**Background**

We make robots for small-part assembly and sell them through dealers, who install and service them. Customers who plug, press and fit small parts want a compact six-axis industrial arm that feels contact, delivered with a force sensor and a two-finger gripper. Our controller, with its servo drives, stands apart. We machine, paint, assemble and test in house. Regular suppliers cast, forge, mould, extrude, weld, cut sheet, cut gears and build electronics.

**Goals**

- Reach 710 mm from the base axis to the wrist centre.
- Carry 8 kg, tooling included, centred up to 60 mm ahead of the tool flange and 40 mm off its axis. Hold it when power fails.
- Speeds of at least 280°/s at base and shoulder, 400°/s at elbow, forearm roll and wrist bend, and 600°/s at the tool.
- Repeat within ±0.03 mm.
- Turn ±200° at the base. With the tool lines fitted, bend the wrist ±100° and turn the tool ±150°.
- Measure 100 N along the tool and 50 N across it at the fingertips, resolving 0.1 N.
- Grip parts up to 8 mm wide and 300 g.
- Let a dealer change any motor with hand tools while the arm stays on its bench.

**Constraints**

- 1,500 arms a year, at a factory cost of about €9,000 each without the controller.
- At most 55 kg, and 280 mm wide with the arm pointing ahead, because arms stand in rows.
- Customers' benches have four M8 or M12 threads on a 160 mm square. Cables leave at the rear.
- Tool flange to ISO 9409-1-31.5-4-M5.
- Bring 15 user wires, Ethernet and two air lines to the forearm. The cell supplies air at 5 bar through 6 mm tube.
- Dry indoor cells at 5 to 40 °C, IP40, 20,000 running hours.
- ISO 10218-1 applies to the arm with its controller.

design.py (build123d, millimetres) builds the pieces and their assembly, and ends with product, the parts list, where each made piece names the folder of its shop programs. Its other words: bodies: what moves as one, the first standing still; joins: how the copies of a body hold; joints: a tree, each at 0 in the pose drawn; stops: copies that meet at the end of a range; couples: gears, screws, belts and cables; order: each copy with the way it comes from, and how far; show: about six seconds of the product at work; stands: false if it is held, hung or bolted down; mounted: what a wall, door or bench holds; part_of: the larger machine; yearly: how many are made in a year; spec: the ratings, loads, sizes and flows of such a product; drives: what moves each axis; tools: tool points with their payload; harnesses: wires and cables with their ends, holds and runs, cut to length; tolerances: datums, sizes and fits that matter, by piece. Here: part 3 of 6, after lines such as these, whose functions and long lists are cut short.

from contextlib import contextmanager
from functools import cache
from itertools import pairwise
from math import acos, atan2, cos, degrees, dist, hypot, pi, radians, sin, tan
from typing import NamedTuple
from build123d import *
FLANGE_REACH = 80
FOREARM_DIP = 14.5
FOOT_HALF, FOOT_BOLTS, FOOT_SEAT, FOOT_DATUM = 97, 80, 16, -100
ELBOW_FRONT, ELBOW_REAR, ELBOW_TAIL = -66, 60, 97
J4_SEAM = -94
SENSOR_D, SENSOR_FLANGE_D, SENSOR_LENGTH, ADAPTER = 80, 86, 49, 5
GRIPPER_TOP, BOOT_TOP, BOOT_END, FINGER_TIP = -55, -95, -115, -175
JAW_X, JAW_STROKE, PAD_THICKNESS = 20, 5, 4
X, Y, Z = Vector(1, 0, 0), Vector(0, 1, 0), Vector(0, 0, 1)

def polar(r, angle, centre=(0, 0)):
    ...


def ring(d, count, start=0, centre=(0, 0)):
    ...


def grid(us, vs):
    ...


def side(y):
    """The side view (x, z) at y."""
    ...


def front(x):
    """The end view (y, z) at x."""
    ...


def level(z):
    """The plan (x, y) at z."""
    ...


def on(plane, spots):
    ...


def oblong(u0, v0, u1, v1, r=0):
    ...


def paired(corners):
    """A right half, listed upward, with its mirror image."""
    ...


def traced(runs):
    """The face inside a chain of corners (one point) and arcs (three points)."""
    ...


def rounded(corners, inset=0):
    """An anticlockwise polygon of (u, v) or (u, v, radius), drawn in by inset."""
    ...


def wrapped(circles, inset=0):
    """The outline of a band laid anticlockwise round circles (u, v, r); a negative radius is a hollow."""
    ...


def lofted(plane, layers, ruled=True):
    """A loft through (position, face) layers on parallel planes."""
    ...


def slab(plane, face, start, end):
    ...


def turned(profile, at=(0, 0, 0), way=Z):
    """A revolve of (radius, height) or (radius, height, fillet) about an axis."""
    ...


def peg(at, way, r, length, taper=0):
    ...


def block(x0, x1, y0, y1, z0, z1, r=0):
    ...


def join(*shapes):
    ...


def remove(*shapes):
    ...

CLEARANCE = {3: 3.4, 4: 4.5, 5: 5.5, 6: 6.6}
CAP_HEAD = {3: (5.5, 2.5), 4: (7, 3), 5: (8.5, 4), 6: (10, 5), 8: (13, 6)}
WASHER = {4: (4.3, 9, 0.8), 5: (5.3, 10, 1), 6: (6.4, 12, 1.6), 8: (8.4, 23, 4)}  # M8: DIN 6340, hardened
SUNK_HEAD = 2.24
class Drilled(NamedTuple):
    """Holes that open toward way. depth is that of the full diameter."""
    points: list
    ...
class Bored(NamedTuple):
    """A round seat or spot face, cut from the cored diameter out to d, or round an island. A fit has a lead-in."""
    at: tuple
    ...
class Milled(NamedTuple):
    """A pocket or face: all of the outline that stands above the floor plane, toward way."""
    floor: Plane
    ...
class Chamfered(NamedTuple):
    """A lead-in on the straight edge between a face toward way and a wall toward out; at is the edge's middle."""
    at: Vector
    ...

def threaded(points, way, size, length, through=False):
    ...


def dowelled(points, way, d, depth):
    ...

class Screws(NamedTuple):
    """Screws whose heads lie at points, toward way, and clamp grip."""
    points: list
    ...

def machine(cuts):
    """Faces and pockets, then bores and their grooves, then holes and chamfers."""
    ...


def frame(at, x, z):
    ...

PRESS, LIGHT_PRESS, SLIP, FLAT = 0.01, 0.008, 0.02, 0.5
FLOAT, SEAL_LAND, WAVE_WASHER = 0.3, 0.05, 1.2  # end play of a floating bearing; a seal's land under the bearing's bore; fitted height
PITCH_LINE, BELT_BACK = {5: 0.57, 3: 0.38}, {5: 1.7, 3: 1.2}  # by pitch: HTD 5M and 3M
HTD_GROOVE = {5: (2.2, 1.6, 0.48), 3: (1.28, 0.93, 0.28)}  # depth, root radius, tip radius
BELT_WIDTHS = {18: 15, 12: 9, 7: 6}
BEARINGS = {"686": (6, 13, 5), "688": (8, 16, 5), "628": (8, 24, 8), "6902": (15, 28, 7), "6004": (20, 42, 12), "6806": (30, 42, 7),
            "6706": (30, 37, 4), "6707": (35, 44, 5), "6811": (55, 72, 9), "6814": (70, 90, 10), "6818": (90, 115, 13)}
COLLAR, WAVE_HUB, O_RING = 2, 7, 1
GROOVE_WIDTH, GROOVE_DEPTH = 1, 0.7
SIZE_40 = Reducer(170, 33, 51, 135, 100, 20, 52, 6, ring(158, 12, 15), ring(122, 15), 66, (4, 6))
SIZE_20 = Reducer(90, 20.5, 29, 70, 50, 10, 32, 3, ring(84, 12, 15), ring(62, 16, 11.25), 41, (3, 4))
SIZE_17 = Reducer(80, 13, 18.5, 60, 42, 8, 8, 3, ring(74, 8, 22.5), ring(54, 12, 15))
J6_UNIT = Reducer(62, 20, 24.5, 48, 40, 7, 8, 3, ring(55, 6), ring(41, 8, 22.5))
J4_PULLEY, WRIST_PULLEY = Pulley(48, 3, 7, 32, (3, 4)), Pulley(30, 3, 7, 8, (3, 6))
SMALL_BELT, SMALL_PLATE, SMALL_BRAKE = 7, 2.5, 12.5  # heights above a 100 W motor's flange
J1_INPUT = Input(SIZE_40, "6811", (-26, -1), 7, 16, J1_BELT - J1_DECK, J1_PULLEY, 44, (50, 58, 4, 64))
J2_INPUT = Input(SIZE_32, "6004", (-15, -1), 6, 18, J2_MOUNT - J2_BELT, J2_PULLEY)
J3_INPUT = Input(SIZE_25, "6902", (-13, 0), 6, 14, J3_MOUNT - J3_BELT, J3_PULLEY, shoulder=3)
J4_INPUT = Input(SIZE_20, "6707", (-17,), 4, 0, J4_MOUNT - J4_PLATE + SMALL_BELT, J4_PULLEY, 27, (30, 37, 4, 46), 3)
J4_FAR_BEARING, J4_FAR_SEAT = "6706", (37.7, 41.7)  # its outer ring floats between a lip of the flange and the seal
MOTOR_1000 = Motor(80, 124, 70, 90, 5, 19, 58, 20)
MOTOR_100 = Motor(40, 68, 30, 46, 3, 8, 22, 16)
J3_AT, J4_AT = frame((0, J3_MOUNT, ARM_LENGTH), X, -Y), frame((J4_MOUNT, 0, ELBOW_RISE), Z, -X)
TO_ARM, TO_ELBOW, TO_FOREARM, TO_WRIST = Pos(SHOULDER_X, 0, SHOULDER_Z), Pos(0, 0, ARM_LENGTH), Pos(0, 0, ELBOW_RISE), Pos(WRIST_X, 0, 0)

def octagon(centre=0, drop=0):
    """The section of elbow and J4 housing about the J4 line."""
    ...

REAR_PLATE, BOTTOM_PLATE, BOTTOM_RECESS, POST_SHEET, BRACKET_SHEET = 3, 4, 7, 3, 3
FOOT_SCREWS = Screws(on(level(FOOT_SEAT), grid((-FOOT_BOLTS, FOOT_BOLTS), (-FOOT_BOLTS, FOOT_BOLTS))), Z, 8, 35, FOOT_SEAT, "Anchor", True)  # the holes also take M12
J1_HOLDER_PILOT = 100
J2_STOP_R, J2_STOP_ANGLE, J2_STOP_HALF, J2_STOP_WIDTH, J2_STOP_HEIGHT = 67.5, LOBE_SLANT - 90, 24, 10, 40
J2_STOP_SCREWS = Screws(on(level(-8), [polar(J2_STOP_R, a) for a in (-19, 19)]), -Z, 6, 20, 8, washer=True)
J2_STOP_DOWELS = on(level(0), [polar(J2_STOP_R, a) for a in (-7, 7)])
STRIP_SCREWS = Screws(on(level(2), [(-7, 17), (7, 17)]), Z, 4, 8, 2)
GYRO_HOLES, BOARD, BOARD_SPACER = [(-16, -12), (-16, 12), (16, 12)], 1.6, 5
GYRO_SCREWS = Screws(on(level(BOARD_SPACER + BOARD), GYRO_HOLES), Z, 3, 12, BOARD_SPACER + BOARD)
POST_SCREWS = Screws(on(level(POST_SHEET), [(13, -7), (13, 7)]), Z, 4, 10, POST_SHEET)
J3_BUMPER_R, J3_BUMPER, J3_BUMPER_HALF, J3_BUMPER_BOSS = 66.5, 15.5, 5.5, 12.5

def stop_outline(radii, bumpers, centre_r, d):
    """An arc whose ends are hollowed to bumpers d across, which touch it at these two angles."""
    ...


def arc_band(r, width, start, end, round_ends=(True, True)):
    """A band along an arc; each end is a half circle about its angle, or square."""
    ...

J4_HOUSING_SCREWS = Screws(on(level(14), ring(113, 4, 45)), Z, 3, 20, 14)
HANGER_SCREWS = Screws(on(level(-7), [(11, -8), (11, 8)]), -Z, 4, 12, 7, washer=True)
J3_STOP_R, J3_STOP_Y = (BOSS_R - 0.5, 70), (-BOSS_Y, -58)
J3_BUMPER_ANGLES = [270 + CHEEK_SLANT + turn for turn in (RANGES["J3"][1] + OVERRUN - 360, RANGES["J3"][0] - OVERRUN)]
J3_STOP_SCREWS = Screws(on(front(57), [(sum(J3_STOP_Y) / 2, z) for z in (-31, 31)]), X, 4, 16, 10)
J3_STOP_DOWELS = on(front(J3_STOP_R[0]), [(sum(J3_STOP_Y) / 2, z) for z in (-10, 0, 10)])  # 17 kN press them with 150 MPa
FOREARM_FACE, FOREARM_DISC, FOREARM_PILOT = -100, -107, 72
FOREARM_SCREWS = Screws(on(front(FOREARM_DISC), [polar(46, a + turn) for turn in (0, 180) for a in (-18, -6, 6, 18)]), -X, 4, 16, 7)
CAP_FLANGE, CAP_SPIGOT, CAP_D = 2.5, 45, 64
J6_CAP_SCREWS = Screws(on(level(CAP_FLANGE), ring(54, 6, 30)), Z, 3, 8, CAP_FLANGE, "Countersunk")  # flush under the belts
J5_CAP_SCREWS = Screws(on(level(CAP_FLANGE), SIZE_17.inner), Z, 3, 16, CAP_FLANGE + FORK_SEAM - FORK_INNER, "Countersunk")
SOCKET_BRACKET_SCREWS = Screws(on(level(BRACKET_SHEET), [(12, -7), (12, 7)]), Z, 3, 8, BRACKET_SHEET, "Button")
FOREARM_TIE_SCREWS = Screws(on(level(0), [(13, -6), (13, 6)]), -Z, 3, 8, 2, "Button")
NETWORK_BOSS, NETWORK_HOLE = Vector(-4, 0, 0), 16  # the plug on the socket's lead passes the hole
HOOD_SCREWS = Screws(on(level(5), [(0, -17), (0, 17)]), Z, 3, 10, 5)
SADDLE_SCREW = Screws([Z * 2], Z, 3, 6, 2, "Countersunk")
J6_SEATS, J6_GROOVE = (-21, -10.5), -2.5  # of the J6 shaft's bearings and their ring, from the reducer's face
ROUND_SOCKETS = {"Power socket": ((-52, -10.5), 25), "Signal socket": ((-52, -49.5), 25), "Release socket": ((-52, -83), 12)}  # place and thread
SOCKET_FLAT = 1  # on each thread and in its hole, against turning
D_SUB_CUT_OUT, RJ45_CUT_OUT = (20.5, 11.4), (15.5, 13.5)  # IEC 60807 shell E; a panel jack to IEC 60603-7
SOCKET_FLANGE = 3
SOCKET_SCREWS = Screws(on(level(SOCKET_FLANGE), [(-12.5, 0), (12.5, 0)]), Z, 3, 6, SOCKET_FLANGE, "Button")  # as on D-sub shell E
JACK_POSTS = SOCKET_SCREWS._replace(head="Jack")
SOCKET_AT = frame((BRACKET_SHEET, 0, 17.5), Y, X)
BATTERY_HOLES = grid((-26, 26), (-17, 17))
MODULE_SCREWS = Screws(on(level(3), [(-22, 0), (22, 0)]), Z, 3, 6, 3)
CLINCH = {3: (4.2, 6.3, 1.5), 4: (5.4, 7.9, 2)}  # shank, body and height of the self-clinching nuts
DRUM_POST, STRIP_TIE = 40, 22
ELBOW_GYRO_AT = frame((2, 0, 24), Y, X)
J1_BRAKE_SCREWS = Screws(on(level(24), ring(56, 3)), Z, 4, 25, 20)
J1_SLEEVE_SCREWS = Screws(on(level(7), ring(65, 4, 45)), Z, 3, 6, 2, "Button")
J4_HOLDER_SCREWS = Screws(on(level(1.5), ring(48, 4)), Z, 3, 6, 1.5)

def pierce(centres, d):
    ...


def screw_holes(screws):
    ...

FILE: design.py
def bracket(t, half, foot, leg, screws, cuts=()):
    """An angle bent at a radius of t: the foot lies along +x, the leg (y, z) stands on x = 0."""
    with BuildPart() as piece:
        with BuildSketch():
            add(rounded([(2 * t, -half), (foot, -half, 3), (foot, half, 3), (2 * t, half)]))
            if screws:
                screw_holes(screws)
        extrude(amount=t)
        revolve(front(2 * t) * rounded(oblong(-half, 0, half, t)), Axis((2 * t, 0, 2 * t), Y), 90)
        extrude(front(0) * leg, amount=t, dir=X)
        machine(cuts)
    return piece.part


POST_CUTS = [POST_SCREWS.clear()]


def make_drum_cable_post():
    """Its neck takes the harness's tie, 8 under the top."""
    top = DRUM_POST
    return bracket(POST_SHEET, 13, 20, rounded(paired([(13, 2 * POST_SHEET), (13, 14, 2), (5, top - 14, 2), (5, top - 4, 1), (8, top - 4, 1), (8, top, 1)])), None, POST_CUTS)


def make_cable_strip():
    with BuildPart() as piece:
        with BuildSketch():
            add(rounded(paired([(26, -5, 1), (26, -8, 1), (30, -8, 1), (30, 8, 1), (26, 8, 1), (26, 5, 1), (13, 5, 2), (13, 23, 3)])))
            screw_holes(STRIP_SCREWS)
        extrude(amount=2)
    return piece.part


HANGER_NUTS = [HANGER_SCREWS, GYRO_SCREWS.moved(ELBOW_GYRO_AT)]
HANGER_CUTS = [Drilled(screws.below(screws.grip), screws.way, CLINCH[screws.size][0], 2.5) for screws in HANGER_NUTS]


def make_elbow_hanger():
    return bracket(2, 17, 18, rounded([(17, 4), (17, 20, 2), (40, 20, 2), (40, 30, 2), (21, 30, 2), (21, 41, 3), (-21, 41, 3), (-21, 7.5, 2), (-17, 7.5, 1), (-17, 4)]), None, HANGER_CUTS)


def make_forearm_tie_plate():
    return bracket(2, 11, 19, rounded([(11, 4), (11, 47, 3), (-19, 47, 2), (-19, 37, 2), (0, 37, 2), (0, 26, 2), (-11, 16, 2), (-11, 4)]), FOREARM_TIE_SCREWS)


SOCKET_BRACKET_CUTS = [SOCKET_SCREWS.moved(SOCKET_AT).tapped(BRACKET_SHEET), SOCKET_BRACKET_SCREWS.clear()]


def socket_bracket(cut_out):
    (wide, high), middle = cut_out, SOCKET_AT.position.Z
    leg = rounded(paired([(15.3, 2 * BRACKET_SHEET), (15.3, middle + high / 2 + BRACKET_SHEET, 4)])) - rounded(oblong(-wide / 2, middle - high / 2, wide / 2, middle + high / 2, 1))
    return bracket(BRACKET_SHEET, 15.3, 17, leg.face(), None, SOCKET_BRACKET_CUTS)


def make_socket_bracket():
    return socket_bracket(D_SUB_CUT_OUT)


def make_jack_bracket():
    return socket_bracket(RJ45_CUT_OUT)


# ---------------------------------------------------------------- Circuit boards, bare

GYRO_BOARD, BATTERY_BOARD, SENSOR_BOARD = (40, 32), (60, 42), (32, 32)
SENSOR_BOARD_HOLES, CELL_HOLDER_HOLES = [(-12, 12), (12, -12)], [(-8.5, -3), (8.5, -3)]


def bare_board(size, holes):
    with BuildPart() as piece:
        with BuildSketch():
            Rectangle(*size)
            pierce(holes, 3.2)
        extrude(amount=BOARD)
    return piece.part


def make_gyro_board():
    return bare_board(GYRO_BOARD, GYRO_HOLES)


def make_battery_board():
    return bare_board(BATTERY_BOARD, BATTERY_HOLES + CELL_HOLDER_HOLES)


def make_sensor_board():
    return bare_board(SENSOR_BOARD, SENSOR_BOARD_HOLES)


# ---------------------------------------------------------------- Turned pieces

def stepped(outside, inside=(), edge=0.4):
    """A turned profile from z, d, z, d, ... z along its outside and its bore, both upward, chamfered at the ends."""
    def run(sizes, inward):
        points = [(d / 2, z) for low, d, high in zip(sizes[::2], sizes[1::2], sizes[2::2]) for z in (low, high)]
        (r0, z0), (r1, z1) = points[0], points[-1]
        start, end = [(r0 + inward * edge, z0), (r0, z0 + edge)], [(r1, z1 - edge), (r1 + inward * edge, z1)]
        return (start if r0 else points[:1]) + points[1:-1] + (end if r1 else points[-1:])

    return run(outside, -1) + run(inside or (outside[0], 0, outside[-1]), 1)[::-1]


def turning(profile, cuts=()):
    with BuildPart() as piece:
        revolve(Plane.XZ * rounded(profile), Axis.Z)
        machine(cuts)
    return piece.part


def flat(d, z0, z1):
    return Milled(front(d / 2 - FLAT), X, rounded(oblong(-16, z0, 16, z1)), FLAT + 0.1)


def lead_in(profile, z):
    """The profile with a 20 degree cone on its step at z, for a bearing or a seal's lip; a shoulder is left."""
    k = next(k for k, corner in enumerate(profile) if corner[1] == z)
    (below, _), (above, _) = profile[k:k + 2]
    r, rise = max(below, above), round(0.8 * abs(below - above) - 0.2, 1)
    length = round(rise / tan(radians(20)), 1)
    step = [(r, z - length), (r - rise, z), (above, z)] if below > above else [(below, z), (r - rise, z), (r, z + length)]
    return profile[:k] + step + profile[k + 2:]

def input_shaft(stage):
    """Profile and flats: pulley seat, bearing seats and collar, a seal land that the bearing passes freely, wave generator seat, and a hollow shaft's far end."""
    reducer, (d, _, width) = stage.reducer, BEARINGS[stage.bearing]
    low, shoulder, wave, top = stage.belt - stage.pulley.width / 2, stage.belt + stage.pulley.width / 2, reducer.width - 1 - reducer.wave_width, reducer.width + WAVE_HUB
    end, collar = reducer.bore - SLIP, stage.seats[0] + width
    if stage.seats[1:]:
        middle, far = (stage.seats[1], d + PRESS, stage.groove), (top,)
    else:
        middle, far = (collar + COLLAR,), (J4_FAR_SEAT[0], stage.outlet[0] + PRESS, J4_FAR_SEAT[1])
    if stage.outlet:
        far += (stage.outlet[0] - SEAL_LAND, stage.outlet[3] - 0.5)
    profile = stepped((low, end, shoulder, d + PRESS, collar, d + 2.5, *middle, d - SEAL_LAND, wave, end, *far), (low, stage.hollow, far[-1]))
    return lead_in(lead_in(profile, shoulder), wave), [flat(reducer.bore, low - 6, shoulder - 1), flat(reducer.bore, reducer.width, top + 6)]


def make_j1_shaft():
    return turning(*input_shaft(J1_INPUT))


def make_j2_shaft():
    return turning(*input_shaft(J2_INPUT))


def make_j3_shaft():
    return turning(*input_shaft(J3_INPUT))


def make_j4_shaft():
    return turning(*input_shaft(J4_INPUT))


# The wrist's crosswise shafts and caps count z outward from the fork's side face, the J6 shaft from its reducer's face.
PULLEY_END = SMALL_BELT + WRIST_PULLEY.width / 2
J5_SPIGOT, J5_RELIEF = -7, 1  # the shaft's collar holds the wave generator this far off the cap's spigot
J5_WAVE = J5_SPIGOT - J5_RELIEF
J5_CLIP, J6_CLIP, CLIP_GROOVE = J5_WAVE - SIZE_17.wave_width, 9, 0.75  # DIN 6799 size 6, beside each wave generator
SEAT_6, SEAT_8 = 6.008, 8.009  # m5
CROSS_SEATS = (-18.5, -5)  # of the J6 cross shaft's bearings, which stand between a retaining ring and the cap's shoulder
CROSS_RING, CROSS_GROOVE_D, CROSS_GROOVE_WIDTH = 1, 16.6, 1.1  # snap ring SB 16, which has no lugs to rub on the inner ring
J5_SHAFT = (stepped((-23, SEAT_6, -18, 8 - SLIP, J5_CLIP - CLIP_GROOVE, 6, J5_CLIP, 8 - SLIP, J5_WAVE, 10, -5, SEAT_8, 0.5, 8 - SLIP, PULLEY_END)),
            [flat(8, -24, J5_WAVE), flat(8, 3, 17)])
J6_CROSS_SHAFT = stepped((-33, 6 - SLIP, -22, SEAT_8, CROSS_SEATS[0] + BEARINGS["688"][2], 10, CROSS_SEATS[1], SEAT_8, 0.5, 8 - SLIP, PULLEY_END)), [flat(6, -39, -22), flat(8, 3, 17)]
J6_SHAFT = (stepped((-42, 6 - SLIP, -31, SEAT_8, -13, 11, J6_SEATS[1], SEAT_8, -2, 8 - SLIP, J6_CLIP, 6, J6_CLIP + CLIP_GROOVE, 8 - SLIP, 11.5)),
            [flat(6, -48, -31), flat(8, 1.5, 18)])
J5_CAP = stepped((J5_SPIGOT, CAP_SPIGOT - SLIP, 0, CAP_D, CAP_FLANGE), (J5_SPIGOT, 16 - LIGHT_PRESS, 0, 13, CAP_FLANGE)), [J5_CAP_SCREWS.clear(CAP_FLANGE)]
J6_CAP = (stepped((-21, 30 - SLIP, FLOAT - 6.5, 33, -5.5, CAP_SPIGOT - SLIP, 0, CAP_D, CAP_FLANGE),
                  (-21, 16 - LIGHT_PRESS, CROSS_SEATS[0] - CROSS_GROOVE_WIDTH, CROSS_GROOVE_D, CROSS_SEATS[0], 16 - LIGHT_PRESS, 0, 13, CAP_FLANGE)), [J6_CAP_SCREWS.clear()])


def make_j5_shaft():
    return turning(*J5_SHAFT)


def make_j6_cross_shaft():
    return turning(*J6_CROSS_SHAFT)


def make_j6_shaft():
    return turning(*J6_SHAFT)


def make_j5_bearing_cap():
    return turning(*J5_CAP)


def make_j6_bearing_cap():
    return turning(*J6_CAP)


# The J1 sleeve holder and both sleeves are bedded on liquid gasket.
J1_SLEEVE = stepped((-113, 42, 5, 72, 7), (-113, 38, 7), 0.9), [J1_SLEEVE_SCREWS.clear()]
J1_SLEEVE_HOLDER = (stepped((-3, J1_HOLDER_PILOT - SLIP, 0, 134, 3, 74, 5), (-3, 90, 0, J1_INPUT.outlet[1], 5)),
                    [Drilled(on(level(3), SIZE_40.inner), Z, CLEARANCE[6], 3.5), J1_SLEEVE_SCREWS.tapped(5)])
J4_NOSE, J4_SLEEVE_RIM = 47.5, 41
J4_SLEEVE = stepped((-39, 26, J4_INPUT.outlet[3], J4_SLEEVE_RIM - 0.05, J4_NOSE), (-39, 23.5, J4_NOSE), 0.5), []
J4_FLANGE_SCREWS = SIZE_20.inner_screws(20, 10)
J4_FLANGE = (stepped((27, 102, 36, FOREARM_PILOT - SLIP, 39, 55, J4_NOSE),
                     (27, SIZE_20.spline_d + SLIP, 29, 42.5, 36.4, 34.5, J4_FAR_SEAT[0] - FLOAT, 37 + SLIP, J4_INPUT.outlet[3], J4_SLEEVE_RIM, J4_NOSE)),
             [J4_FLANGE_SCREWS.clear(), FOREARM_SCREWS.moved(J4_AT.inverse() * TO_FOREARM).tapped(9), J4_HOLDER_SCREWS.moved(Pos(0, 0, J4_NOSE)).tapped()])
BRASS_PAD = stepped((0, 4, 2), edge=0.2), []


def make_j1_sleeve():
    return turning(*J1_SLEEVE)


def make_j1_sleeve_holder():
    return turning(*J1_SLEEVE_HOLDER)


def make_j4_sleeve():
    return turning(*J4_SLEEVE)


def make_j4_flange():
    return turning(*J4_FLANGE)


def make_brass_pad():
    return turning(*BRASS_PAD)


def washer(bore, d, t):
    with BuildPart() as piece:
        with BuildSketch():
            Circle(d / 2)
            pierce([(0, 0)], bore)
        extrude(amount=t)
    return piece.part


# ---------------------------------------------------------------- Milled pieces

J4_HOUSING_LENGTH = ELBOW_FRONT - J4_SEAM
J4_HOUSING_CUTS = [Bored((0, 0, J4_HOUSING_LENGTH), Z, 103, 6), Bored((0, 0, J4_HOUSING_LENGTH - 6), Z, SIZE_20.d + 0.1, J4_HOUSING_LENGTH - 5.5),
                   J4_HOUSING_SCREWS.spot(J4_HOUSING_LENGTH - J4_HOUSING_SCREWS.grip), J4_HOUSING_SCREWS.clear()]


def make_j4_housing():
    with BuildPart() as piece:
        extrude(rounded(octagon()), amount=J4_HOUSING_LENGTH, dir=Z)
        machine(J4_HOUSING_CUTS)
    return piece.part


STOP_DOWEL_HOLE = 6 + SLIP  # a stock oversize reamer's: the stops slide onto their dowels, which are pressed into the castings
J2_STOP_CUTS = [J2_STOP_SCREWS.tapped(), dowelled(J2_STOP_DOWELS, -Z, STOP_DOWEL_HOLE, 7)]


def j2_stop_outline():
    return arc_band(J2_STOP_R, J2_STOP_WIDTH, -J2_STOP_HALF, J2_STOP_HALF, (False, False))


def make_j2_stop():
    """A steel arc, dowelled to the turret's cheek"""
    with BuildPart() as piece:
        extrude(j2_stop_outline(), amount=J2_STOP_HEIGHT, dir=Z)
        machine(J2_STOP_CUTS)
    return piece.part


J3_STOP_CUTS = [J3_STOP_SCREWS.spot(8), J3_STOP_SCREWS.clear(11), Drilled([p - X * 2 for p in J3_STOP_DOWELS], -X, STOP_DOWEL_HOLE, 9.2, ream=True)]


def j3_stop_outline():
    reach = (J3_BUMPER_ANGLES[1] - J3_BUMPER_ANGLES[0]) / 2 - J3_BUMPER_HALF
    return stop_outline(J3_STOP_R, (-reach, reach), J3_BUMPER_R, J3_BUMPER)


def make_j3_stop():
    with BuildPart() as piece:
        add(slab(side, j3_stop_outline(), *J3_STOP_Y))
        machine(J3_STOP_CUTS)
    return piece.part


HOOD_HALF, HOOD_HEIGHT, JACK_HEIGHT = 9, 17, 14.4
HOOD_CUTS = [Milled(front(7), -X, rounded(oblong(-10.2, -5, 10.2, JACK_HEIGHT, 2.2)), HOOD_HALF + 7), HOOD_SCREWS.clear(), HOOD_SCREWS.spot(9)]


def hood_outline():
    return traced([[(-29, 0)], [(29, 0)], [(29, 1.5), (0, HOOD_HEIGHT), (-29, 1.5)]])


def make_socket_hood():
    with BuildPart() as piece:
        add(slab(front, hood_outline(), -HOOD_HALF, HOOD_HALF))
        machine(HOOD_CUTS)
    return piece.part


# ---------------------------------------------------------------- Tool flange, force sensor and fingers; z = 0 is the flange's face

FLANGE_DOWEL, FLANGE_BORE, FLANGE_THICKNESS = [Vector(15.75, 0, 0)], 20, 6.5
FLANGE_SCREWS = Screws(on(level(3.2), J6_UNIT.inner), -Z, 3, 8, FLANGE_THICKNESS - 3.2)
ADAPTER_SCREWS = Screws(on(level(-ADAPTER), ring(31.5, 4, 45)), -Z, 5, 10, ADAPTER, "Countersunk")
SENSOR_FLOOR, SLEEVE_TOP, SLEEVE_BORE = -17, -14, 77
INNER_POST, OUTER_POST, POST_HALF, QUARTZ_Z = (17, 23), (28.5, 33.5), 12, -28
# The outer posts pass the packages with a shim's room on each side. Each gap is then gauged, and closed to 0.005 by a shim of that grade, slid in from the side and tacked with glue.
SHIM, POST_CHAMFER = 0.5, 0.8
SENSOR_SCREWS = Screws(on(level(SENSOR_FLOOR), ring(64, 4, 45)), -Z, 3, 16, -SENSOR_FLOOR - ADAPTER)
PRELOAD_SCREWS = [Screws(on(front(OUTER_POST[1]), [(-8, QUARTZ_Z), (8, QUARTZ_Z)]), X, 3, 16, OUTER_POST[1] - INNER_POST[1]).moved(Rot(0, 0, a)) for a in (0, 90, 180, 270)]
SENSOR_BOARD_AT = frame((0, 0, SENSOR_FLOOR), X, -Z)
SENSOR_BOARD_SCREWS = Screws(on(level(2 + BOARD), SENSOR_BOARD_HOLES), Z, 3, 8, 2 + BOARD, "Button")
# The cable's screen ends on the metal gland, and the board's ground on its two spacers: the nickel-plated case is the charge inputs' screen.
GLAND_AT = frame((0, SENSOR_FLANGE_D / 2, -9.5), -X, Y)
SADDLES_AT = [Rot(0, 0, turn) * GLAND_AT * Rot(0, 0, slant) for turn, slant in ((230, 0), (315, -45))]
GRIPPER_PLATE_SCREWS = Screws(on(level(GRIPPER_TOP + 4.2), [polar(24, a) for a in (60, 120, 240, 300)]), -Z, 4, 8, -SENSOR_LENGTH - GRIPPER_TOP - 4.2)
GRIPPER_SCREWS = Screws(on(level(-SENSOR_LENGTH), [(-15, 0), (15, 0)]), Z, 5, 12, -SENSOR_LENGTH - GRIPPER_TOP, "Countersunk")
FINGER_SCREWS = Screws(on(front(JAW_X + 5), [(0, -121), (0, -132)]), X, 4, 10, 5)

TOOL_FLANGE = (stepped((0, 61, FLANGE_THICKNESS), (0, FLANGE_BORE, FLANGE_THICKNESS)),
               [FLANGE_SCREWS.spot(3.2), FLANGE_SCREWS.clear(), ADAPTER_SCREWS.tapped(FLANGE_THICKNESS), dowelled(FLANGE_DOWEL, -Z, 5, FLANGE_THICKNESS + 1)])
ADAPTER_BEVEL, ADAPTER_SPIGOT = 4, (FLANGE_BORE - SLIP) / 2
SENSOR_ADAPTER = ([(SENSOR_FLANGE_D / 2 - 0.2, -ADAPTER), (SENSOR_FLANGE_D / 2, 0.2 - ADAPTER), (SENSOR_FLANGE_D / 2, -ADAPTER_BEVEL), (SENSOR_FLANGE_D / 2 - ADAPTER_BEVEL, 0),
                   (ADAPTER_SPIGOT, 0), (ADAPTER_SPIGOT, 2.6), (ADAPTER_SPIGOT - 0.4, 3), (0, 3), (0, -ADAPTER)],
                  [ADAPTER_SCREWS.clear(), SENSOR_SCREWS.tapped(ADAPTER), dowelled([p - Z * ADAPTER for p in FLANGE_DOWEL], -Z, 5, ADAPTER + 1)])
GRIPPER_PLATE = stepped((GRIPPER_TOP, 60, -SENSOR_LENGTH, 12 - SLIP, 2.5 - SENSOR_LENGTH)), [GRIPPER_PLATE_SCREWS.spot(4.2), GRIPPER_PLATE_SCREWS.clear(), GRIPPER_SCREWS.clear()]


def round_posts(post):
    """All but four posts."""
    posts = [Rot(0, 0, a) * rounded(oblong(post[0], -POST_HALF, post[1], POST_HALF, 1)) for a in (0, 90, 180, 270)]
    return (Face(Wire.make_circle(47)) - posts).face()


SENSOR_BASE = (stepped((-36, 54, SENSOR_FLOOR, SLEEVE_BORE + 0.09, SLEEVE_TOP, SENSOR_FLANGE_D, -ADAPTER), (-36, 22, -7, 0, -ADAPTER)),
               [Milled(level(SENSOR_FLOOR), -Z, round_posts(INNER_POST), 19), SENSOR_SCREWS.clear_from_behind(), SENSOR_BOARD_SCREWS.moved(SENSOR_BOARD_AT).tapped(),
                dowelled([p - Z * ADAPTER for p in FLANGE_DOWEL], Z, 5, 3.5), threaded([GLAND_AT.position], Y, 6, 5)._replace(depth=21), Drilled([(0, 26.5, SENSOR_FLOOR)], -Z, 4.5, 7.5),
                *[SADDLE_SCREW.moved(place).tapped() for place in SADDLES_AT], *[screws.tapped(6) for screws in PRELOAD_SCREWS], *[Drilled([s.way * INNER_POST[1] + Z * QUARTZ_Z], s.way, 4, 6.5) for s in PRELOAD_SCREWS]])
# The sensor's tool face has a 12 H7 recess and four M4 on a 48 circle.
SENSOR_PLATE = (stepped((-SENSOR_LENGTH, 55, -45, SLEEVE_BORE - 0.6, -41.5, SLEEVE_BORE - 2.4, -39.5, SLEEVE_BORE - 0.6, -38, 72, -20), (-SENSOR_LENGTH, 12, 3 - SENSOR_LENGTH, 0, -38, 54, -20)),
                [Milled(level(-38), Z, round_posts(OUTER_POST), 18), GRIPPER_PLATE_SCREWS.tapped(11), Drilled(SENSOR_SCREWS.below(-28), -Z, 6.5, 7.5),
                 *[screws.clear(5) for screws in PRELOAD_SCREWS], *[Chamfered(s.way * OUTER_POST[0] - Z * 20, Z, -s.way, 2 * POST_HALF, POST_CHAMFER) for s in PRELOAD_SCREWS]])
SENSOR_SLEEVE = stepped((-43, SENSOR_D, SLEEVE_TOP), (-43, SLEEVE_BORE, SLEEVE_TOP)), []


def make_tool_flange():
    return turning(*TOOL_FLANGE)


def make_sensor_adapter():
    return turning(*SENSOR_ADAPTER)


def make_sensor_base():
    return turning(*SENSOR_BASE)


def make_sensor_plate():
    return turning(*SENSOR_PLATE)


def make_sensor_sleeve():
    return turning(*SENSOR_SLEEVE)


def make_gripper_plate():
    return turning(*GRIPPER_PLATE)


FINGER_HALF, FINGER_STEP = 5, -140
FINGER_CUTS = [FINGER_SCREWS.clear()]


def finger_outline():
    x = PAD_THICKNESS
    return rounded([(x, FINGER_TIP), (x + 3, FINGER_TIP), (14, -155, 2.2), (20, -155), (20, -141, 2.2), (JAW_X + 5, -137), (JAW_X + 5, BOOT_END - 0.5), (JAW_X, BOOT_END - 0.5),
                    (JAW_X, -136.5, 2.2), (16, FINGER_STEP, 2.2), (x, FINGER_STEP)])


def make_finger():
    with BuildPart() as piece:
        add(slab(side, finger_outline(), -FINGER_HALF, FINGER_HALF))
        machine(FINGER_CUTS)
    return piece.part


def make_finger_pad():
    with BuildPart() as piece:
        with BuildSketch():
            Rectangle(FINGER_STEP - FINGER_TIP, 2 * FINGER_HALF)
        extrude(amount=PAD_THICKNESS)
    return piece.part


# ---------------------------------------------------------------- Standard parts

def hexagon(across):
    return rounded(ring(across / cos(radians(30)), 6))


def socket_screw(d, length, head, key):
    """A shank below z = 0, a head's outline, and a hexagon socket."""
    top, tip = head[-1][1], min(0.12 * d, 0.6)
    with BuildPart() as piece:
        add(turned([(0, -length), (d / 2 - tip, -length), (d / 2, tip - length), *head, (0, top)]))
        extrude(level(top) * hexagon(key), amount=0.45 * d, dir=-Z, mode=Mode.SUBTRACT)
    return piece.part


def make_cap_screw(d, length):
    head, key = CAP_HEAD[d]
    return socket_screw(d, length, [(d / 2, 0), (head / 2, 0), (head / 2, 0.9 * d), (0.45 * head, d)], key)


def make_sems_screw(d, length):
    """A cap screw with a captive washer."""
    _, outer, thickness = WASHER[d]
    with BuildPart() as piece:
        join(make_cap_screw(d, length), peg((0, 0, 0), -Z, outer / 2, thickness))
    return piece.part


def make_anchor_screw(d):
    """It is drawn as far as the bench's face"""
    return make_cap_screw(d, FOOT_SEAT + FOOT_SCREWS.lift)


def make_jack_screw():
    """A D-sub's hexagon post, tapped 4-40 for the plug's locking screw."""
    with BuildPart() as piece:
        extrude(hexagon(4.75), amount=3, dir=Z)
        add(peg((0, 0, 0), -Z, JACK_POSTS.size / 2, JACK_POSTS.length))
        remove(peg((0, 0, 3), -Z, 1.4, 2.6))
    return piece.part


def make_button_screw(d, length):
    return socket_screw(d, length, [(d / 2, 0), (0.95 * d, 0), (0.95 * d, 0.08 * d), (0.78 * d, 0.38 * d, 0.6 * d), (0.39 * d, 0.55 * d)], 0.63 * d)


def make_countersunk_screw(d, length):
    return socket_screw(d, length, [(d / 2, (1 - SUNK_HEAD) * d / 2), (SUNK_HEAD * d / 2, 0)], 0.6 * d)


def make_set_screw(d, length):
    return socket_screw(d, length, [(d / 2, 0)], d / 2)


def make_washer(size):
    return washer(*WASHER[size])


def make_spacer(size, d, length):
    return washer(size + 0.2, d, length)


def make_clinch_nut(size):
    shank, body, height = CLINCH[size]
    return turned([(size / 2, -0.9), (shank / 2, -0.9), (shank / 2, 0), (body / 2, 0), (body / 2, height), (size / 2, height)])


def make_earth_stud():
    return turned([(0, 0), (2, 0), (2, 9.5), (1.55, 10), (0, 10)])


def open_ring(bore, d, t, gap):
    with BuildPart() as piece:
        add(washer(bore, d, t))
        remove(block(0, d, -gap / 2, gap / 2, 0, t))
    return piece.part


def make_retaining_ring(bore):
    return open_ring(bore - 3, bore + 2 * GROOVE_DEPTH, GROOVE_WIDTH - 0.2, 7)


def make_cross_shaft_ring():
    return open_ring(13.2, CROSS_GROOVE_D, CROSS_RING, 4)


def make_e_clip():
    return open_ring(6, 12, 0.7, 5.2)


def make_dowel(d, length):
    """Its m6 oversize is not drawn"""
    return turned(stepped((0, d, length), edge=d / 10))


def make_nut(d, across, height):
    with BuildPart() as piece:
        with BuildSketch():
            add(hexagon(across))
            pierce([(0, 0)], d)
        extrude(amount=height)
    return piece.part


def make_post(across, length, stud, depth):
    """A hexagon post with an M4 stud below and an M4 hole above."""
    with BuildPart() as piece:
        extrude(hexagon(across), amount=length, dir=Z)
        add(peg((0, 0, 0), -Z, 2, stud))
        remove(peg((0, 0, length), -Z, 2, depth))
    return piece.part


def make_inner_ring(bearing):
    d, outer, width = BEARINGS[bearing]
    return washer(d, d + 0.32 * (outer - d), width)


def make_outer_ring(bearing):
    d, outer, width = BEARINGS[bearing]
    return turned(stepped((0, outer, width), (0, d + 0.32 * (outer - d) + 0.1, width), 0.3))


def make_shaft_seal(d, outer, w):
    """Lip and case are drawn as fitted, without their oversize"""
    r, case = d / 2, outer / 2
    return turned([(r + 1.5, 0), (case, 0), (case, w), (case - 1.2, w), (case - 1.2, 1.2), (r + 2.2, 1.2), (r + 1.5, w - 0.5), (r, w - 0.5), (r, w - 1.5)])


def make_o_ring(bore, cord=O_RING):
    with BuildPart() as piece:
        Torus((bore + cord) / 2, cord / 2)
    return piece.part


def pulley_outline(pulley):
    """HTD grooves: a round root between two rounded tips."""
    depth, root, tip = HTD_GROOVE[pulley.pitch]
    middle, tips = pulley.r - depth + root, pulley.r - tip
    half = degrees(acos((middle ** 2 + tips ** 2 - (root + tip) ** 2) / (2 * middle * tips))) + 0.05
    angles = [360 * (k + 0.5) / pulley.teeth for k in range(pulley.teeth)]
    return wrapped([circle for a in angles for circle in ((*polar(tips, a - half), tip), (*polar(middle, a), -root), (*polar(tips, a + half), tip))])


def make_pulley(pulley):
    """A stock pulley, bored and tapped for two set screws; a motor's comes with both flanges staked on."""
    half, end = pulley.width / 2, pulley.width / 2 + pulley.flange
    with BuildPart() as piece:
        add(slab(level, pulley_outline(pulley), -half, half))
        if pulley.flange:
            join(*[turned([(0, half), (pulley.r + 0.2, half), (pulley.rim, (half + end) / 2), (pulley.rim, end), (0, end)], way=way) for way in (Z, -Z)])
        remove(peg((0, 0, -end), Z, pulley.bore / 2, 2 * end), *[peg((0, 0, 0), way, pulley.screw[0] / 2, pulley.rim) for way in (X, Y)])
    return piece.part


def make_belt(driver, driven, span):
    """A toothed belt, drawn as its back"""
    wheels = [(0, 0, driver.r), (span, 0, driven.r)]
    with BuildPart() as piece:
        with BuildSketch():
            add(wrapped(wheels, -BELT_BACK[driver.pitch]))
            add(wrapped(wheels), mode=Mode.SUBTRACT)
        extrude(amount=BELT_WIDTHS[driver.width] / 2, both=True)
    return piece.part


# ---------------------------------------------------------------- Bought drive units

def flatted(d, z0, z1):
    """A bore or shaft end with a flat toward +x."""
    return peg((0, 0, z0), Z, d / 2, z1 - z0) - block(d / 2 - FLAT, d, -d, d, z0, z1)


def seal_groove(bore, z, way):
    return [(bore / 2 - 0.1, z), (bore / 2 - 0.1, z + way * 0.8), (bore / 2 + 1.2, z + way * 0.8), (bore / 2 + 1.2, z)][::way]


def make_flexspline(unit):
    """The hat-shaped flexspline with the crossed roller bearing's outer ring."""
    race, cup, top = unit.spline_d / 2 + 2, unit.wave_d / 2 + 0.1, unit.width - 2
    with BuildPart() as piece:
        add(turned([(race, 0), *(seal_groove(unit.o_rings[0], 0, 1) if unit.hub_d else []), (unit.d / 2, 0), (unit.d / 2, unit.ring), (race, unit.ring), (race, 2), (cup + 1, 2),
                    (cup + 1, top), (cup, top), (cup, 1), (race, 1)]))
        machine([unit.outer_screws(0).clear()])
    return piece.part


def make_circular_spline(unit):
    """The circular spline with the crossed roller bearing's inner ring."""
    race, teeth, r = unit.spline_d / 2 + 1.9, unit.wave_d / 2 + 1.5, unit.spline_d / 2
    with BuildPart() as piece:
        add(turned([(teeth, 3), (race, 3), (race, unit.ring), (r, unit.ring), (r, unit.width), *(seal_groove(unit.o_rings[1], unit.width, -1) if unit.hub_d else []), (teeth, unit.width)]))
        machine([Drilled(on(level(unit.width), unit.inner), Z, unit.bolt, unit.width - 6, flat=True)])
    return piece.part


def make_wave_generator(unit, low=None):
    low = unit.width - 1 - unit.wave_width if low is None else low
    with BuildPart() as piece:
        add(peg((0, 0, low), Z, unit.wave_d / 2, unit.wave_width))
        if unit.hub_d:
            add(peg((0, 0, unit.width - 1), Z, unit.hub_d / 2, WAVE_HUB + 1))
            remove(peg((0, 0, 0), Z, unit.bore / 2, 70), *[peg((0, 0, unit.width + WAVE_HUB / 2), way, unit.set_screw[0] / 2, 40) for way in (X, Y)])
        else:
            remove(flatted(unit.bore, 0, 30))
    return piece.part


def make_j6_reducer_case():
    """The circular spline in its case, with the output bearing's outer ring."""
    unit = J6_UNIT
    return turning(stepped((0, unit.d, unit.ring), (0, unit.wave_d + 2.6, 11, unit.spline_d + 0.2, unit.ring)), [unit.outer_screws(0).clear()])


def make_j6_reducer_output():
    """The cup-shaped flexspline on the output bearing's inner ring."""
    unit = J6_UNIT
    return turning(stepped((1.5, unit.wave_d + 2.2, 11.2, unit.spline_d, unit.width, FLANGE_BORE - SLIP, unit.width + 2), (1.5, unit.wave_d + 0.2, 13, 0, unit.width + 2), 0.2),
                   [Drilled(on(level(unit.width), unit.inner), Z, unit.bolt, 7, flat=True)])


MITRE_TEETH, MITRE_SCREW, MITRE_BACK = 20, 15, 18


def make_mitre_gear():
    """Module 1; the pitch cone's apex is the origin."""
    r, toe = MITRE_TEETH / 2, 0.72
    heel = Plane((r, 0, r), x_dir=Y, z_dir=(1, 0, 1))
    tooth = [heel.from_local_coords((u, -v)) for u, v in paired([(0.92, -1.4), (0.86, -0.6), (0.68, 0), (0.22, 1)])]
    root = heel.from_local_coords((0, 1.25))
    with BuildPart() as piece:
        add(turned([(0, 7.5), (root.X * toe - 0.4, 7.5), (root.X * toe, root.Z * toe), (root.X, root.Z), (8, 12), (8, MITRE_BACK), (0, MITRE_BACK)]))
        with PolarLocations(0, MITRE_TEETH):
            add(Solid.make_loft([Wire.make_polygon([p * f for p in tooth]) for f in (toe + 0.01, 0.99)], ruled=True))
        remove(peg((0, 0, 0), Z, 3, 20), peg((0, 0, MITRE_SCREW), X, 1.5, 9))
    return piece.part


def motor_section(motor, corner):
    h = motor.side / 2
    return rounded(paired([(h - corner, -h), (h, corner - h), (h, h - corner), (h - corner, h)]))


def socket_well(mouth, wide, high, deep):
    x, _, z = mouth
    return block(x - deep, x, -wide / 2, wide / 2, z - high / 2, z + high / 2)


def connection(motor, which, *well):
    """A socket's well, or the moulded outlet of a flying lead."""
    if motor.leads:
        x, y, z = motor.outlet(which)
        add(block(x - 3, x + 2.5, y - 3, y + 3, z, z + 8))
    else:
        remove(socket_well(motor.socket(which), *well))


def make_motor(motor):
    """Frame and stator."""
    rear = motor.encoder + motor.brake - motor.length
    with BuildPart() as piece:
        join(slab(level, rounded(oblong(*[s * motor.side / 2 for s in (-1, -1, 1, 1)], motor.side / 10)), -8, 0), slab(level, motor_section(motor, motor.side / 5), rear, -8),
             peg((0, 0, 0), Z, motor.pilot / 2, 1.8))
        remove(peg((0, 0, rear), Z, motor.shaft / 2 + 0.1, 5 - rear), peg((0, 0, rear), Z, 0.26 * motor.side, -10 - rear))
        connection(motor, "power", 8, 8, 6.5)
        machine([Drilled(on(level(0), motor.holes), Z, motor.bolt, 8, flat=True)])
    return piece.part


def make_rotor(motor):
    rear = motor.encoder + motor.brake - motor.length
    with BuildPart() as piece:
        add(turned(stepped((8 - motor.length, motor.shaft - SLIP, rear + 2, motor.side / 2, -11, motor.shaft - SLIP, motor.reach))))
        remove(block(motor.shaft / 2 - FLAT, 20, -20, 20, 3, 70))
    return piece.part


def make_motor_end(motor, which):
    """The encoder, or the brake that is built in ahead of it."""
    low = -motor.length + (motor.encoder if which == "brake" else 0)
    with BuildPart() as piece:
        add(slab(level, motor_section(motor, motor.side / 4), low, low + getattr(motor, which)))
        remove(peg((0, 0, 7 - motor.length), Z, motor.shaft / 2 + 0.1, 80))
        connection(motor, which, 11.5, 5, 5)
    return piece.part


J1_BRAKE_R, SMALL_BRAKE_R = 33, 15
J1_BRAKE_SOCKET, SMALL_BRAKE_SOCKET = (J1_BRAKE_R + 4, 0, 18), (SMALL_BRAKE_R, 0, SMALL_BRAKE + 7.7)
SMALL_BRAKE_SCREWS = Screws(on(level(SMALL_BRAKE + 2), MOTOR_100.holes[::2]), Z, 3, 20, SMALL_BRAKE + 2, "Button")


def make_j1_brake():
    with BuildPart() as piece:
        join(turned(stepped((4, 2 * J1_BRAKE_R, 24), (4, 28, 7, 49, 11, 28, 24))), socket_well(J1_BRAKE_SOCKET, 8.5, 7, 6))
        remove(socket_well(J1_BRAKE_SOCKET, 6.5, 5, 5))
        machine([J1_BRAKE_SCREWS.clear()])
    return piece.part


def make_j1_brake_disc():
    return turned(stepped((5, 26, 7.1, 48, 10.9, 26, 22))) - flatted(MOTOR_1000.shaft, 0, 30)


def make_small_brake():
    z = SMALL_BRAKE
    with BuildPart() as piece:
        add(slab(level, wrapped([(*MOTOR_100.holes[0], 3.3), (0, 0, 14), (*MOTOR_100.holes[2], 3.3), (0, 0, 14)]), z, z + 2))
        add(peg((0, 0, z), Z, SMALL_BRAKE_R, 11))
        remove(peg((0, 0, z), Z, 6.5, 11), peg((0, 0, z + 2), Z, 12.5, 2.5), socket_well(SMALL_BRAKE_SOCKET, 6.5, 5, 5))
        machine([SMALL_BRAKE_SCREWS.clear(2)])
    return piece.part


def make_small_brake_disc():
    z = SMALL_BRAKE
    return turned(stepped((z + 0.5, 12, z + 2.1, 24, z + 4.4, 12, z + 9))) - flatted(MOTOR_100.shaft, 0, 30)


# ---------------------------------------------------------------- Bought sockets, fittings, lamp and gripper

def round_socket(d, body, mouth, keys):
    """A flatted thread behind the panel, and a body whose mouth (radius, floor) has keys at these angles."""
    (r, floor), top = mouth, body[-1][1]
    with BuildPart() as piece:
        add(turned([(0, -9), (d / 2, -9), (d / 2, 0), *body, (r, top), (r, floor), (0, floor)]))
        remove(block(d / 2 - SOCKET_FLAT, d, -d, d, -9, 0))
        join(*[Rot(0, 0, a) * block(0.85 * r, r + 0.5, -r / 8, r / 8, floor, top - 1) for a in keys])
    return piece.part


def make_main_socket(mouth, keys):
    """It carries the coupling ring, and its plug is no wider than its mouth."""
    return round_socket(ROUND_SOCKETS["Power socket"][1], [(18, 0), (18, 6), (16, 6), (16, 12), (18, 12), (18, 29, 2)], (mouth / 2, 16), keys)


def make_release_socket():
    return round_socket(ROUND_SOCKETS["Release socket"][1], [(9, 0), (9, 3), (7.5, 3), (7.5, 12)], (5.5, 4), [45])


def panel_socket(flange, body, mouth, floor):
    """flange: half its height; body: half its width and height behind the panel."""
    with BuildPart() as piece:
        join(slab(level, rounded(oblong(-15.3, -flange, 15.3, flange, 2)), 0, SOCKET_FLANGE), slab(level, rounded(mouth, -1), SOCKET_FLANGE, 6),
             slab(level, rounded(oblong(-body[0], -body[1], *body, 1)), -10, 0))
        remove(slab(level, rounded(mouth), floor, 6))
        machine([SOCKET_SCREWS.clear()])
    return piece.part


RJ45_MOUTH, RJ45_FLOOR = oblong(-6, -4.5, 6, 4.5, 0.5), -6


def make_d_sub_socket():
    return panel_socket(6.3, (9.65, 5.35), paired([(7, -3.2, 1), (8, 3.2, 1)]), 1)


def make_rj45_socket():
    return panel_socket(8, (7.5, 6.5), RJ45_MOUTH, RJ45_FLOOR)


def make_sensor_plug():
    with BuildPart() as piece:
        add(lofted(level, [(z, rounded(oblong(-half, -high, half, high, 2))) for z, half, high in ((6, 14, 6.3), (21, 14, 6.3), (30, 7, 5.2))]))
        join(slab(level, rounded(RJ45_MOUTH), RJ45_FLOOR, 6), turned(stepped((30, 10, 36, 8, 44))))
    return piece.part

def make_network_socket():
    """An 8P8C jack to IEC 60603-7, latch up; the plug's axis lies 7.4 above the forearm, which leaves room for a boot."""
    with BuildPart() as piece:
        join(block(-18, 6.9, -8, 8, 0, JACK_HEIGHT), peg(NETWORK_BOSS, -Z, NETWORK_HOLE / 2 - 0.2, 6))
        remove(slab(front, rounded(paired([(5.95, 4), (5.95, 10.85), (3.1, 10.85), (3.1, 12.35), (2.05, 12.35), (2.05, 13.6)])), -18, -3))
    return piece.part


def make_module():
    """A potted supply with two ears."""
    with BuildPart() as piece:
        join(slab(level, rounded(oblong(-26, -11, 26, 11, 3)), 0, MODULE_SCREWS.grip), slab(level, rounded(oblong(-17, -11, 17, 11, 1)), MODULE_SCREWS.grip, 11))
        machine([MODULE_SCREWS.clear()])
    return piece.part


def make_tie_mount():
    with BuildPart() as piece:
        add(lofted(level, [(z, rounded(oblong(-half, -half, half, half, 2))) for z, half in ((0, 10), (1.5, 10), (5, 4.5))]))
        remove(block(-2.2, 2.2, -10, 10, 1.8, 3.6))
    return piece.part


def make_chafe_pad():
    return block(-10, 10, -5, 5, 0, 1)


SADDLE_HEIGHT = 4


def make_tie_saddle():
    with BuildPart() as piece:
        add(block(-5.5, 5.5, -4.3, 4.3, 0, SADDLE_HEIGHT))
        remove(block(-1.6, 1.6, -5, 5, 2.1, 3.3))
        machine([SADDLE_SCREW.spot(2, 7), SADDLE_SCREW.clear()])
    return piece.part


def make_lamp():
    return turned([(0, -10), (4, -10), (4, -5), (5, -5), (5, 0), (8.5, 0), (8.5, 4), (8, 4), (8, 14, 7.5), (0, 14)])


def make_air_union():
    with BuildPart() as piece:
        join(turned(stepped((-14, 10, -10, 12, 0, 11, 14))), slab(level, hexagon(15), 0, 4))
        remove(turned(stepped((-15, 4, -4, 3, 4, 6, 15))))
    return piece.part


ELBOW_FITTING = (-19, 0, 9)


def make_air_elbow():
    mouth = Vector(ELBOW_FITTING)
    with BuildPart() as piece:
        join(turned(stepped((-10, 8.4, -6, 10, 0, 9, 14))), slab(level, hexagon(12), 0, 3), peg(mouth, X, 4.2, -mouth.X), peg(mouth, X, 5, 2))
        remove(peg((0, 0, -10), Z, 2, 6), peg((0, 0, -10), Z, 1.5, 20.5), peg(mouth, X, 2, 10), peg(mouth, X, 1.2, -mouth.X))
    return piece.part


def make_air_fitting():
    with BuildPart() as piece:
        join(turned(stepped((-3.5, 5, 0, 8, 15, 9, 17))), slab(level, hexagon(8.5), 0, 5))
        remove(turned(stepped((-5, 2, 7, 4, 18))))
    return piece.part


GLAND_MOUTH = (12, 0, 4)


def make_sensor_gland():
    with BuildPart() as piece:
        join(turned(stepped((-5, 6, 0, 8, 8))), peg(GLAND_MOUTH, -X, 3.4, GLAND_MOUTH[0]))
        remove(peg((0, 0, -5), Z, 2, 10), peg(GLAND_MOUTH, -X, 2.1, GLAND_MOUTH[0]))
    return piece.part


def make_quartz_package():
    return block(INNER_POST[1], OUTER_POST[0] - SHIM, -5, 5, QUARTZ_Z - 5, QUARTZ_Z + 5, 0.3)


def make_quartz_shim():
    return block(OUTER_POST[0] - SHIM, OUTER_POST[0], -5, 5, QUARTZ_Z - 5, QUARTZ_Z + 5)


def make_hole_plug():
    return turned(stepped((-4, 7, 0, 8.5, 3)))


GRIPPER_HALF = 13
GRIPPER_PORTS = [frame((-21, y, z), Z, -X) for y, z in ((-3, -61), (4, -75))]
JAW_TOP = -99


def make_gripper_body():
    with BuildPart() as piece:
        join(slab(level, rounded(oblong(-21, -GRIPPER_HALF, 21, GRIPPER_HALF, 2)), BOOT_TOP - 2, GRIPPER_TOP), block(-27, 27, -9, 9, -110, BOOT_TOP - 2))
        with PolarLocations(0, 2):
            remove(block(1, JAW_X + JAW_STROKE, -7.05, 7.05, -106.05, JAW_TOP + 0.05), block(1, JAW_X + JAW_STROKE, -5.05, 5.05, -111, -105))
        remove(*[block(x - 1, x + 1, y - 3, y + 3, -85, GRIPPER_TOP) for x, y in grid((-7.5, 7.5), (-GRIPPER_HALF, GRIPPER_HALF))])  # switch grooves
        machine([Drilled(GRIPPER_SCREWS.below(GRIPPER_SCREWS.grip), Z, 5, 8, flat=True), Drilled([p.position for p in GRIPPER_PORTS], -X, 5, 3.6, flat=True),
                 Drilled(on(side(GRIPPER_HALF), grid((-15, 15), (-80,))), Y, 4.3, 27), Drilled(on(side(GRIPPER_HALF), grid((-14, 14), (-92,))), Y, 3, 27)])
    return piece.part


def make_gripper_jaw():
    with BuildPart() as piece:
        join(block(1, JAW_X, -7, 7, -106, JAW_TOP), slab(side, rounded([(JAW_X - 6, -137), (JAW_X - 2, -137), (JAW_X, -135), (JAW_X, -106), (JAW_X - 6, -106)]), -5, 5))
        machine([Drilled(FINGER_SCREWS.below(FINGER_SCREWS.grip), X, 4, 7)])
    return piece.part


def make_gripper_boot():
    with BuildPart() as piece:
        add(lofted(level, [(z, rounded(oblong(-x, -y, x, y, 2))) for z, x, y in ((BOOT_END, 32, 17), (-106, 32, 17), (-100, 29, 15), (BOOT_TOP, 28, 15))]))
        remove(block(-27, 27, -11, 11, BOOT_END + 1.5, BOOT_TOP - 2), slab(level, rounded(oblong(-21, -GRIPPER_HALF, 21, GRIPPER_HALF, 2)), BOOT_TOP - 2, BOOT_TOP))
        remove(*[block(*sorted((s * (JAW_X - 6), s * (JAW_X + JAW_STROKE))), -5.05, 5.05, BOOT_END, -110) for s in (1, -1)])
        remove(*[slab(side, rounded([(x - 9, BOOT_END + 1), (x + 9, BOOT_END + 1), (x, -104)]), s * 15.5, s * 18) for x, s in grid((-16, 16), (1, -1))])  # folds
    return piece.part


# ---------------------------------------------------------------- Where each copy stands, and the order in which the arm goes together
# Cap screws are class 12.9. Every screw and plug but those of the covers is set with threadlocker; the reducers and mitre gears are packed with grease.
# All ball bearings have contact seals, which in the wrist keep that grease from the belts.

BASE = Pos()
ARM = BASE * TO_ARM
ELBOW = ARM * TO_ELBOW * Rot(0, -FOREARM_DIP, 0)
FOREARM = ELBOW * TO_FOREARM
WRIST = FOREARM * TO_WRIST * Rot(0, FOREARM_DIP, 0)
TOOL = WRIST * Pos(0, 0, -FLANGE_REACH)
POSE = {"J3": -FOREARM_DIP, "J5": FOREARM_DIP - 90}
FLIP = Rot(180, 0, 0)


def point(place, *at):
    return [round(v, 4) for v in (place * Pos(*at)).position]


def heading(place, way):
    return [round(v, 6) for v in (place * Pos(way)).position - place.position]


def up(place, z):
    return place * Pos(0, 0, z)


class Plan:
    """Collects the copies with their places and bodies, the joins, and the steps of assembly."""

    def __init__(self):
        self.places, self.bodies, self.joins, self.steps, self.body = {}, {}, [], [], None

    def copy(self, name, place, body=None):
        self.places.setdefault(name, []).append(place)
        copy = f"{name}-{len(self.places[name])}"
        self.bodies.setdefault(body or self.body, []).append(copy)
        return copy

    def place(self, copy):
        name, _, count = copy.rpartition("-")
        return self.places[name][int(count) - 1]

    def step(self, copies, place, *moves):
        """The copies come in along moves, which lead outward from their seat in the frame of place."""
        path = [heading(place, move) for move in moves]
        self.steps.append({"put": copies, **({"path": path} if moves[1:] else {"from": heading(place, moves[0].normalized()), "travel": moves[0].length} if moves else {})})

    def put(self, name, place, *moves, body=None):
        copy = self.copy(name, place, body)
        self.step([copy], place, *moves)
        return copy

    def unit(self, parts, place, *moves):
        """The parts of one bought unit, each with its body."""
        copies = [self.copy(name, place, body) for name, body in parts.items()]
        self.step(copies, place, *moves)
        return copies

    def several(self, name, place, points, way, travel, body=None, then=()):
        copies = [self.copy(name, place * Plane(p, z_dir=way).location, body) for p in points]
        self.step(copies, place, way * travel, *then)
        return copies

    def screw(self, screws, place, *then):
        captive = screws.washer and screws.head == "Cap"
        if screws.washer and not captive:
            self.several(f"Washer M{screws.size}", place, screws.points, screws.way, 10, then=then)
        head = "Sems" if captive else screws.head
        return self.several(f"{head} screw M{screws.size}x{screws.length}", place, screws.below(-screws.lift), screws.way, screws.length + 3, then=then)

    def set_screws(self, size, bore, place, body, pad=0):
        """One bears on the shaft's flat, the other on its round, with or without a brass pad."""
        d, length = size
        if pad:
            self.several("Brass pad", place, [Y * (bore - SLIP) / 2], Y, 32, body)
        for way, tip in ((X, bore / 2 - FLAT), (Y, (bore - SLIP) / 2 + pad)):
            self.several(f"Set screw M{d}x{length}", place, [way * (tip + length)], way, 22, body)

    def bearing(self, size, place, move, inner, outer):
        """inner and outer: the body and the copy that each ring sits tight in."""
        rings = self.unit({f"Bearing {size} inner": inner[0], f"Bearing {size} outer": outer[0]}, place, move)
        self.joins += [[copy, seat[1], "press"] for copy, seat in zip(rings, (inner, outer)) if seat[1:]]

    def dowels(self, d, length, place, points, way, sunk, into):
        for copy in self.several(f"Dowel {d}x{length}", place, [p - way * sunk for p in points], way, 20):
            self.joins.append([copy, into, "press"])

    @contextmanager
    def aside(self, name, place, *moves):
        """What is put within is built on the bench, and then goes in as one."""
        before, self.steps = self.steps, []
        yield
        self.steps = before + [{"group": name, "steps": self.steps}]
        self.step(["@" + name], place, *moves)


plan = Plan()


def fit_reducer(joint, stage, place, housing, output, screws, pad=0, turn=0):
    """Input shaft with its bearings, ring and seal, reducer, O-rings and pulley of J1 to J4."""
    unit, spin, shaft = stage.reducer, f"{joint} input", f"{joint} shaft-1"
    with plan.aside(f"{joint} shaft", place, Z * 120):
        plan.put(f"{joint} shaft", place, body=spin)
        for z, way in zip(stage.seats, (-Z, Z)):
            plan.bearing(stage.bearing, up(place, z), way * 70, (spin, shaft), (plan.body, housing))
    plan.put(f"Retaining ring {BEARINGS[stage.bearing][1]}", up(place, stage.groove), Z * 70)
    plan.joins.append([plan.put(f"{joint} seal", up(place, stage.mouth - stage.seal), Z * 70), housing, "press"])
    plan.put(f"O-ring {unit.o_rings[0]}", up(place, 0.4), Z * 70)
    plan.step([plan.copy(f"{joint} flexspline", place), plan.copy(f"{joint} circular spline", place * Rot(0, 0, turn), output), plan.copy(f"{joint} wave generator", place, spin)], place, Z * 70)
    plan.screw(screws, place)
    plan.set_screws(unit.set_screw, unit.bore, up(place, unit.width + WAVE_HUB / 2), spin)
    plan.put(f"O-ring {unit.o_rings[1]}", up(place, unit.width - 0.4), Z * 20, body=output)
    with plan.aside(f"{joint} pulley", place, -Z * (170 if stage.hollow else 30)):
        plan.put(f"{joint} pulley", up(place, stage.belt), body=spin)
        plan.set_screws(stage.pulley.screw, stage.pulley.bore, up(place, stage.belt), spin, pad)


def build_motor(joint, watts, motor, place, plate, screws, size, driver, belt, plate_at=None):
    """A motor on its plate; a gauge sets the pulley's height."""
    spin, seat = f"{joint} rotor", up(place, belt)
    plan.unit({f"Motor {watts} W": plan.body, f"Rotor {watts} W": spin, f"Encoder {watts} W": plan.body, **({f"Brake {watts} W": plan.body} if motor.brake else {})}, place)
    plan.put(plate, plate_at or place, Z * 70)
    plan.screw(screws, place)
    plan.put(f"{size} motor pulley", seat, Z * 70, body=spin)
    plan.set_screws(driver.screw, driver.bore, seat, spin)
